**Kick-off: lid for 24-well microplates**

Cell-culture and microbiology labs ask for a reusable lid for their 24-well plates. It must keep dust and spores out, slow evaporation and let gas exchange. Condensate must not run from one well to the next. We plan 200,000 a year.

**The plate it goes on**
- Body: 122.5 to 124.5 mm by 80.5 to 82.3 mm. The rule for such lids is an inside 0.4 to 1.2 mm larger than the body.
- Two corners at one short end are cut at 45 degrees, legs 6.5 mm or more. The other two are square, with R2.
- The lid covers the body for 6.2 to 6.8 mm below the plate's top; a flange follows.
- Base: 127.76 x 85.48 mm (ANSI/SLAS). The lid stays within it. The foot is 125.2 x 82.9 mm inside.
- Wells: 15.6 mm across, 4 x 6 at 19.3 mm, centred across the width. The first column is 17.5 mm from the base's end with the cut corners.

**Use**
- The lid must go on one way round only, so that it always returns over the same wells.
- Gloved hands or a robot grip it by the long sides, with up to 5 N, and it must not bind. On a dry plate it lifts off with under 0.5 N.
- Five filled plates, 8 N in all, may stand on it without sliding off. It adds at most 3 mm to each plate in the stack.
- Mass: 20 g at most.
- The fill of the wells must show through; optical reading is not needed.
- It is autoclaved repeatedly at 121 °C and must still fit afterwards. Cold storage goes to -20 °C.
- It meets buffers, ethanol, dilute bleach and DMSO up to 30%.

**Making**
We are a labware moulder with injection, blow moulding and thermoforming lines, extrusion, a toolroom and a clean packing room. Outside suppliers do rubber mouldings, die-cut films, metal parts and printing.

---

**What the plate and the bench demand**

The lid has four jobs that pull against each other: cover the wells, let them breathe, keep their condensate apart and carry a stack. I design for three loads:
- 10 N from a stack, which leaves margin over the 8 N asked.
- A 5 N squeeze on the long sides.
- A stray finger on the middle of the top.

Heat sets the material, and the gap between plate body and base limits the side walls.

**1. A loose cap, held by its weight**

A snap-on lid would stay on better, but it would need more than its weight to remove and could jerk a filled plate. A flat sheet lifts easily but slides off. I choose a flat panel with an unbroken skirt. The skirt stops it sliding, and only its weight, 0.17 N, holds it down.

**2. Clarified polypropylene**

- Polystyrene is clearer but softens near 100 °C, so the autoclave rules it out.
- Polycarbonate bears the steam, but this lid's 18.8 cm³ at 1.2 g/cm³ would weigh 22.6 g, over the limit.
- Natural, clarified medical PP bears 121 °C and the listed chemicals. At 0.905 g/cm³ the lid weighs 17 g. Its slight haze is acceptable, since only the fill has to show.

**3. The fit: largest body first**

The bodies vary by 2 mm and the rule allows 0.8 mm of spread, so no rigid lid can follow it on all of them. A lid that jams is worse than a loose one, so I fit the largest.

- At the plate's top the inside is 125.37 x 83.07 mm, which is 0.87 x 0.77 mm over that body.
- I allow 0.2% for moulding scatter, which takes 0.25 mm of the length and 0.17 mm of the width. Shrinkage in the autoclave, another 0.4%, would leave only 0.12 x 0.27 mm of play. So every lid is annealed before packing, and the mould is cut 0.4% larger to suit, on top of the usual moulding shrinkage. The sizes here are those of the annealed lid.
- The outside is 127.6 x 85.3 mm at the skirt's edge, just within the base. That leaves room for a 1.0 mm wall with 1 degree of draft.
- A lead-in, 0.5 mm high at 30 degrees, opens the mouth to about 126.2 x 83.9 mm.

**4. Cut corners as the key**

A printed mark would depend on someone reading it. Instead, the lid's outline repeats the plate's two cut corners, with 7 mm legs. Turned round, they land on the plate's square corners and the lid cannot go down. This matters because the wells lie 1.87 mm off the lid's centre, so a reversed lid would put its rings 3.7 mm out of place.

**5. Sixteen ribs make the stop and the vent**

A continuous ledge would seat the lid firmly but close off the air. Sixteen ribs, two short ones at each corner and eight long ones further along the sides, rest on the plate's top and leave a slit 0.9 mm high between them.

- Air rises between skirt and body, then turns inward over the plate's top. Falling dust has no straight path.
- The ribs are 0.8 mm wide. The short ones reach 3.3 mm in from the skirt, the long ones 5.3 mm. Their undersides lie 6.5 mm above its edge.
- Short ribs alone could let a filled stack tip. On the smallest body, pushed to one end, those at the other end overlap the plate by only 0.4 mm; pushed diagonally away from a cut corner of the plate, the lid can lose both ribs there. The long ones keep at least 5.3 − 2.87 = 2.4 mm.
- Each long rib faces a notch between two rings, clear of the wells. All eight still bear on a plate whose corners are cut with 19 mm legs, and legs over 17 mm would run into the corner well.
- At the square corners the two tips stand 1.3 mm apart, so that the corner drains.

**6. Rings to stop the condensate without touching**

Rings resting on the well mouths would block gas and draw liquid across. Mine hang 0.4 mm below the ceiling and end 0.5 mm above the plate.

- There are 24, one over each well, with an 18.5 mm bore. That is 1.45 mm outside the well's wall all round. On the largest body the lid can shift 0.58 mm diagonally, so no ring hangs over a well there. On the smallest it can shift 1.9 mm, and a ring can hang 0.5 mm over one.
- Each ring is 0.6 mm wide. Neighbours merge into one ridge, 0.8 mm wide at its narrowest.

**7. A panel of 1.4 mm**

Treated as a plate supported at its edges, with a modulus of 1,200 MPa, the panel has a stiffness of 1,200 × 1.4³ / (12 × 0.84) = 327 N·mm. One newton at the middle then sinks it 0.0153 × 83² / 327 = 0.32 mm.

- At 1.0 mm thick it would sink 0.88 mm and touch the plate.
- At 2.0 mm the lid would gain nearly 6 g and pass 20 g.

**8. The stack stands over the skirt**

A stack resting on the panel's middle would push it onto the wells. So the next plate's foot stands on a shoulder directly above the skirt, and the load runs along the skirt to the ribs.

A bead on top, 124.3 x 82.0 mm outside and 0.9 mm high, enters the foot with about 0.46 mm a side. Pushed fully over, the far side of the foot still has 0.38 mm of flat shoulder under it.

**Moulding it**

- **Process:** injection moulding. Thermoformed sheet would be quick, but its two faces follow each other, so rings and ribs below would spoil the flat top.
- **Cavities:** two. At 20 s a cycle, 200,000 lids take about 560 hours a year.
- **Parting:** flat, at the skirt's edge, where the lid is widest. Everything tapers along one straight pull, with 1 degree on the skirt and 5 degrees on rim, ribs and rings. No slides are needed.
- **Ejection:** a stripper plate pushes on the 0.7 mm land at the skirt's edge, so no pin marks lie over the wells.
- **Sink:** rim and ribs are under 1.0 mm wide at the root, before fillets, and the ring ridges are only 0.4 mm high, against the 1.4 mm panel.
- **Gate:** low on the outside of the skirt, at the middle of the square end, away from the gripped sides and the view into the wells.
- **Bought parts:** none.

**From mould to plate**

1. Mould, eject and nip off the gate.
2. Cool flat, then anneal flat.
3. Try samples on a gauge plate; check flatness, flash and complete rings.
4. Stack with the cut corners aligned, and bag.
5. The user fills the wells, turns the cut corners to match and lowers the lid.

**Check against the brief**

| Target | Verdict |
|---|---|
| Inside 0.4 to 1.2 mm over the body | Missed on bodies under about 124.2 x 81.9 mm; the smallest has 2.87 x 2.57 mm of play. Covering all takes at least three sizes: does the buyer want them, or fewer plates? |
| Covers 6.2 to 6.8 mm of the body | Met: 6.5 mm |
| Within the base | Met when centred, at the drawn size: 127.6 x 85.3 mm. Moulding scatter of 0.2% upwards would make it 127.86 mm long, 0.1 mm over, so the skirt must be 0.05 mm thinner at each end. Missed when pushed over: it stands out by up to 0.36 mm on the largest body and 1.36 mm on the smallest. Will the buyer accept that? Slimming the skirt by 0.36 mm would leave a pushed-over foot 0.02 mm of shoulder |
| One way round | Met: just above the lead-in the corners overlap by about 0.5 mm even on the smallest body, pushed over |
| Dust, evaporation and gas exchange | To be tested |
| Condensate kept apart | To be tested, above all on the smallest body, where a shifted ring can hang over a well. Closer sizes would cure that: 1.2 mm of play shifts the lid 0.85 mm at most, within the 1.45 mm round the well |
| No binding at 5 N | To be tested: I estimate that the skirt touches the largest plate near 10 N with the full 0.77 mm of play, and at 10 × 0.60 / 0.77 = 7.8 N after moulding scatter. Without annealing it would touch at 10 × 0.27 / 0.77 = 3.5 N once autoclaved |
| Lift-off under 0.5 N, dry | Met: 0.17 N |
| Carries 8 N | To be tested; I estimate that on the corner ribs alone 10 N would take 0.17 mm of the 0.5 mm under the rings, and the long ribs shorten the spans |
| Stack stays in place | Met against sliding: the rim stops the foot within 0.5 mm along either side, and the skirt stops the lid within 1.5 mm on the smallest body. The long ribs bear there too, and the stack's weight falls some 50 mm inside them at a cut corner, but only 40.25 − 3 × (1.28 + 0.46) = 35.0 mm along the long sides, with all five lidded plates shifted one way; tipping is to be tested |
| Adds at most 3 mm | Met: 0.9 + 1.4 = 2.3 mm |
| 20 g at most | Met: 17 g |
| Fill shows through | To be tested on first mouldings |
| Fits after repeated autoclaving | To be tested: if annealing takes out all the shrinkage, the largest body keeps 0.87 − 0.25 = 0.62 mm of play in length and 0.77 − 0.17 = 0.60 mm in width, above the 0.4 mm rule. Without it, 0.12 mm of length would be left. It costs an oven pass, whose heat and time are to be set on samples |
| -20 °C | To be tested; PP turns brittle in the cold, and if samples crack, a tougher grade is needed. It also shrinks more than a polystyrene plate: the play left is to be worked out |
| Chemicals | Met: handbooks rate PP resistant to buffers, ethanol, dilute bleach and DMSO at room temperature |

**Weak spots still open**

- About 1.6 N on the panel's middle closes the gap under the rings. Labels go on the plate, but a stray finger can press harder. The panel must be stiffer; 1.7 mm would bear only about 2.8 N at nearly 20 g, so the buyer must say what force counts.
- Hot PP creeps, so the lid is autoclaved flat and unloaded, and cools before use.
- On the smallest body, pushed diagonally away from a cut corner, or on a plate with larger cuts, only the long ribs bear near that corner. A finger on the lid's corner then tips a lid without a stack at about 0.17 × 53 / 15 = 0.6 N. The largest cut on real plates is still to be checked; the short ribs at the cut corners must then reach further in.
- A drop falling right beside a ring lands on the plate's top, outside the well. If the condensate test shows it running on to another well, the rings' diameter must change.
- Lids stacked on each other have 0.7 mm of play a side. Pushed into a corner, the upper one can leave the shoulder on two sides and tip. A larger rim and a smaller lead-in are to be worked out together.

**Not yet in the model that follows**

- Sizes and overhang: the buyer answers before the mould is cut.
- Skirt: 0.05 mm thinner at each end.
- Panel: stiffer, once the buyer has named the force.
- Short ribs at the cut corners: longer, once the largest cut is known.
- Rim and lead-in: a larger and a smaller one, so that stacked lids do not tip.

design.py (build123d, millimetres) builds the pieces and their assembly, and ends with product, the parts list, where each made piece names the folder of its shop programs. Its other words: bodies: what moves as one, the first standing still; order: each copy with the way it comes from, and how far; carries: the load of its use; yearly: how many are made in a year; spec: the ratings, loads, sizes and flows of such a product.

FILE: design.py
import math

from build123d import *


# Shell. SBS lid: inside, at the ribs, 0.87 x 0.77 over a plate body of 124.5 x 82.3,
# once annealed; the mould is cut 0.4% larger, so that the autoclave finds little left to shrink
LENGTH, WIDTH = 127.6, 85.3  # at the skirt's edge; within the plate's base
KEY = 7  # leg of the two cut corners: it seats one way only, on a plate with both cut by 6 or more
CORNER_R = 2
SKIRT = 1  # its wall
PANEL = 1.4  # spans the wells, and braces the skirt against a pinch
DRAFT = 1  # skirt, inside and outside
SEAT = 6.5  # SBS lid: the skirt goes this far down over the plate
LEAD_IN, LEAD_ANGLE = 0.5, 30  # at the skirt's mouth
EDGE_R = 0.2
COVE_R = 0.3  # round the ceiling, at skirt and ribs
DETAIL_DRAFT = 5  # rim, ribs and rings
ROOT_R = 0.2  # rim and rings

# Stacking rim, 124.3 x 82: it enters the foot of an SBS plate (125.2 x 82.9 inside) or the mouth of
# the next lid and locates it; these stand on the shoulder outside it, over the skirt
RIM_INSET = 1.65  # from the skirt's edge
RIM_W = 0.8  # kept this narrow so that it leaves no sink
RIM_H = 0.9
RIM_R = 3  # clears the inside corners of a base with R4.8

# Standoff ribs: they rest on the plate's top and leave a vent all round. Two short ones at each corner
# keep the lid from rocking; eight long ones bear however it lies on the smallest body
RIB_W, RIB_L = 0.8, 4
RIB_REACH = 4.4  # outside of the skirt to the rib's tip
RIB_AT_KEY = 9.5  # from the neighbouring side, just past the cut corner
RIB_AT_CORNER = 5.5  # the two tips stand apart, so that a square corner drains
LONG_RIB_L, LONG_RIB_REACH = 6, 6.4
LONG_RIB_ALONG, LONG_RIB_ACROSS = 2, 1  # pitches from the wells' middle: each faces a notch between two rings
RIB_H = 0.9
RIB_BLEND = 0.5  # into the skirt

# Condensation rings. Wells 24: pitch 19.3, A1 17.5 from the end of the 127.76 base
COLUMNS, ROWS = 6, 4
PITCH = 19.3
PLATE_LENGTH, A1_FROM_END = 127.76, 17.5  # A1 lies at the cut corners' end
RING_BORE, RING_W = 18.5, 0.6  # neighbours run into each other
RING_H = 0.4  # ends 0.5 above the plate's top, so that air passes
RING_BLEND = 0.3  # in the notches between neighbours

CEILING = SEAT + RIB_H
TOP = CEILING + PANEL
HEIGHT = TOP + RIM_H
MOUTH = LEAD_IN * math.tan(math.radians(LEAD_ANGLE))  # what the lead-in takes off the skirt's edge
GRID_X = PLATE_LENGTH / 2 - A1_FROM_END - (COLUMNS - 1) * PITCH / 2


def lean(height):
    """How far the drafted skirt moves in over that height."""
    return height * math.tan(math.radians(DRAFT))


def outline(inset=0, radius=None):
    """The lid in plan, that far inside the skirt's edge; its corners follow the skirt's, or have that radius."""
    with BuildSketch() as plan:
        Rectangle(LENGTH, WIDTH)
        chamfer(vertices().group_by(Axis.X)[-1], KEY)
        if inset:
            offset(amount=-inset, kind=Kind.INTERSECTION)
        fillet(vertices(), radius or CORNER_R - inset)
    return plan.sketch


def kinks():
    """The sharp corners of the sketch in hand."""
    ends = [(edge @ t, edge % t) for edge in edges() for t in (0, 1)]
    ways = lambda corner: [way for at, way in ends if (at - Vector(corner)).length < 1e-3]
    return vertices().filter_by(lambda corner: Vector.cross(*ways(corner)).length > 0.1)


def walls(low, high):
    """The faces of the part in hand that run from one height to the other."""
    return faces().filter_by(lambda face: {round(v.Z, 3) for v in face.vertices()} == {round(low, 3), round(high, 3)})


def air_space():
    """The room between the plate's top and the ceiling; the standoff ribs stand in it."""
    x, y = LENGTH / 2, WIDTH / 2
    rib_middle = RIB_REACH - RIB_L / 2
    long_middle = LONG_RIB_REACH - LONG_RIB_L / 2
    corners = [(end, side, at) for end, at in ((1, RIB_AT_KEY), (-1, RIB_AT_CORNER)) for side in (1, -1)]
    with BuildPart() as space:
        with BuildSketch(Plane.XY.offset(SEAT)):
            add(outline(SKIRT + lean(SEAT)))
            with Locations([(end * (x - at), side * (y - rib_middle)) for end, side, at in corners]):
                SlotOverall(RIB_L, RIB_W, rotation=90, mode=Mode.SUBTRACT)
            with Locations([(end * (x - rib_middle), side * (y - at)) for end, side, at in corners]):
                SlotOverall(RIB_L, RIB_W, mode=Mode.SUBTRACT)
            with Locations([(GRID_X + end * LONG_RIB_ALONG * PITCH, side * (y - long_middle)) for end, side, _ in corners]):
                SlotOverall(LONG_RIB_L, RIB_W, rotation=90, mode=Mode.SUBTRACT)
            with Locations([(end * (x - long_middle), side * LONG_RIB_ACROSS * PITCH) for end, side, _ in corners]):
                SlotOverall(LONG_RIB_L, RIB_W, mode=Mode.SUBTRACT)
            fillet(kinks(), RIB_BLEND)
        extrude(amount=RIB_H)
        draft(walls(SEAT, CEILING), Plane.XY.offset(SEAT), DETAIL_DRAFT)
        fillet(edges().group_by(Axis.Z)[-1], COVE_R)
    return space.part


def make_lid():
    wells = [Pos(GRID_X, 0) * place for place in GridLocations(PITCH, PITCH, COLUMNS, ROWS)]
    with BuildPart() as lid:
        # Drafted body
        with BuildSketch():
            add(outline())
        extrude(amount=TOP, taper=DRAFT)
        fillet(edges().group_by(Axis.Z)[-1], EDGE_R)

        # Stacking rim
        with BuildSketch(Plane.XY.offset(TOP)):
            add(outline(RIM_INSET, RIM_R))
            add(outline(RIM_INSET + RIM_W, RIM_R - RIM_W), mode=Mode.SUBTRACT)
        extrude(amount=RIM_H)
        draft(walls(TOP, HEIGHT), Plane.XY.offset(TOP), DETAIL_DRAFT)
        fillet(walls(TOP, HEIGHT).edges().group_by(Axis.Z)[0], ROOT_R)
        fillet(edges().group_by(Axis.Z)[-1], EDGE_R)

        # Room for the plate, its lead-in, and the ribs above it
        with BuildSketch():
            add(outline(SKIRT))
        extrude(amount=SEAT, taper=DRAFT, mode=Mode.SUBTRACT)
        with BuildSketch():
            add(outline(SKIRT - MOUTH))
        extrude(amount=2 * LEAD_IN, taper=LEAD_ANGLE, mode=Mode.SUBTRACT)
        add(air_space(), mode=Mode.SUBTRACT)

        # One ring over each well
        with BuildSketch(Plane.XY.offset(CEILING)):
            with Locations(wells):
                Circle(RING_BORE / 2 + RING_W)
            fillet(kinks(), RING_BLEND)
            with Locations(wells):
                Circle(RING_BORE / 2, mode=Mode.SUBTRACT)
        extrude(amount=-RING_H)
        draft(walls(CEILING - RING_H, CEILING), Plane.XY.offset(CEILING), -DETAIL_DRAFT)
        fillet(walls(CEILING - RING_H, CEILING).edges().group_by(Axis.Z)[-1], ROOT_R)
    return lid.part


GRAMS = 17
STACK_LOAD = 10  # N: a stack of filled plates
WEIGHT = 0.17  # N: all that resists on a dry plate, since the skirt has play and nothing latches
LANDING = 0.5  # N: set by the hand, which feels the stop and lets go
LIFT = 10  # clears the plate
PINCH = [0, -WIDTH / 2 + lean(HEIGHT / 2), HEIGHT / 2]  # middle of a long side
UP = {"from": 0, "to": LIFT, "curve": [[0, WEIGHT], [LIFT, WEIGHT]]}
DOWN = {"from": LIFT, "to": 0, "curve": [[LIFT, -WEIGHT], [0.1, -WEIGHT], [0, LANDING]]}
BY_HAND = {"grip": "Lid-1", "at": PINCH, "by": ["weight"], "source": "worked"}

if __name__ == "__main__":
    assembly = Compound(children=[
        Location((0, 0, 0)) * make_lid(),  # Lid-1
    ])

product = {
    "name": "24-well microplate lid",
    "yearly": 200000,
    "pieces": {"Lid": {"folder": "lid", "material": "PP medical", "finish": "clear"}},  # clarified natural PP: it autoclaves, and the fill of the wells shows through its slight haze
    "bodies": {"lid": ["Lid-1"]},
    "order": [{"put": ["Lid-1"]}],
    "carries": [{"on": ["Lid-1"], "newtons": STACK_LOAD}],
    "spec": {
        "size": [LENGTH, WIDTH, HEIGHT],
        "grams": GRAMS,
        "mates": [["Lid-1", "SBS lid"]],
        "wetted": ["Lid-1"],
        "meets": ["water", "ethanol", "bleach", "DMSO", "autoclave"],  # bleach dilute, DMSO to 30%
        "range_c": [-20, 121],  # at 121 it lies flat and unloaded
        "acts": [
            {"act": "lift", "mate": "bench", **UP, **BY_HAND},
            {"act": "plate lid on", "mate": "SBS plate", "hold": "SBS plate", **DOWN, **BY_HAND},
            {"act": "plate lid off", "mate": "SBS plate", "hold": "SBS plate", **UP, **BY_HAND},
            {"act": "set down", "mate": "bench", **DOWN, **BY_HAND},
        ],
    },
}
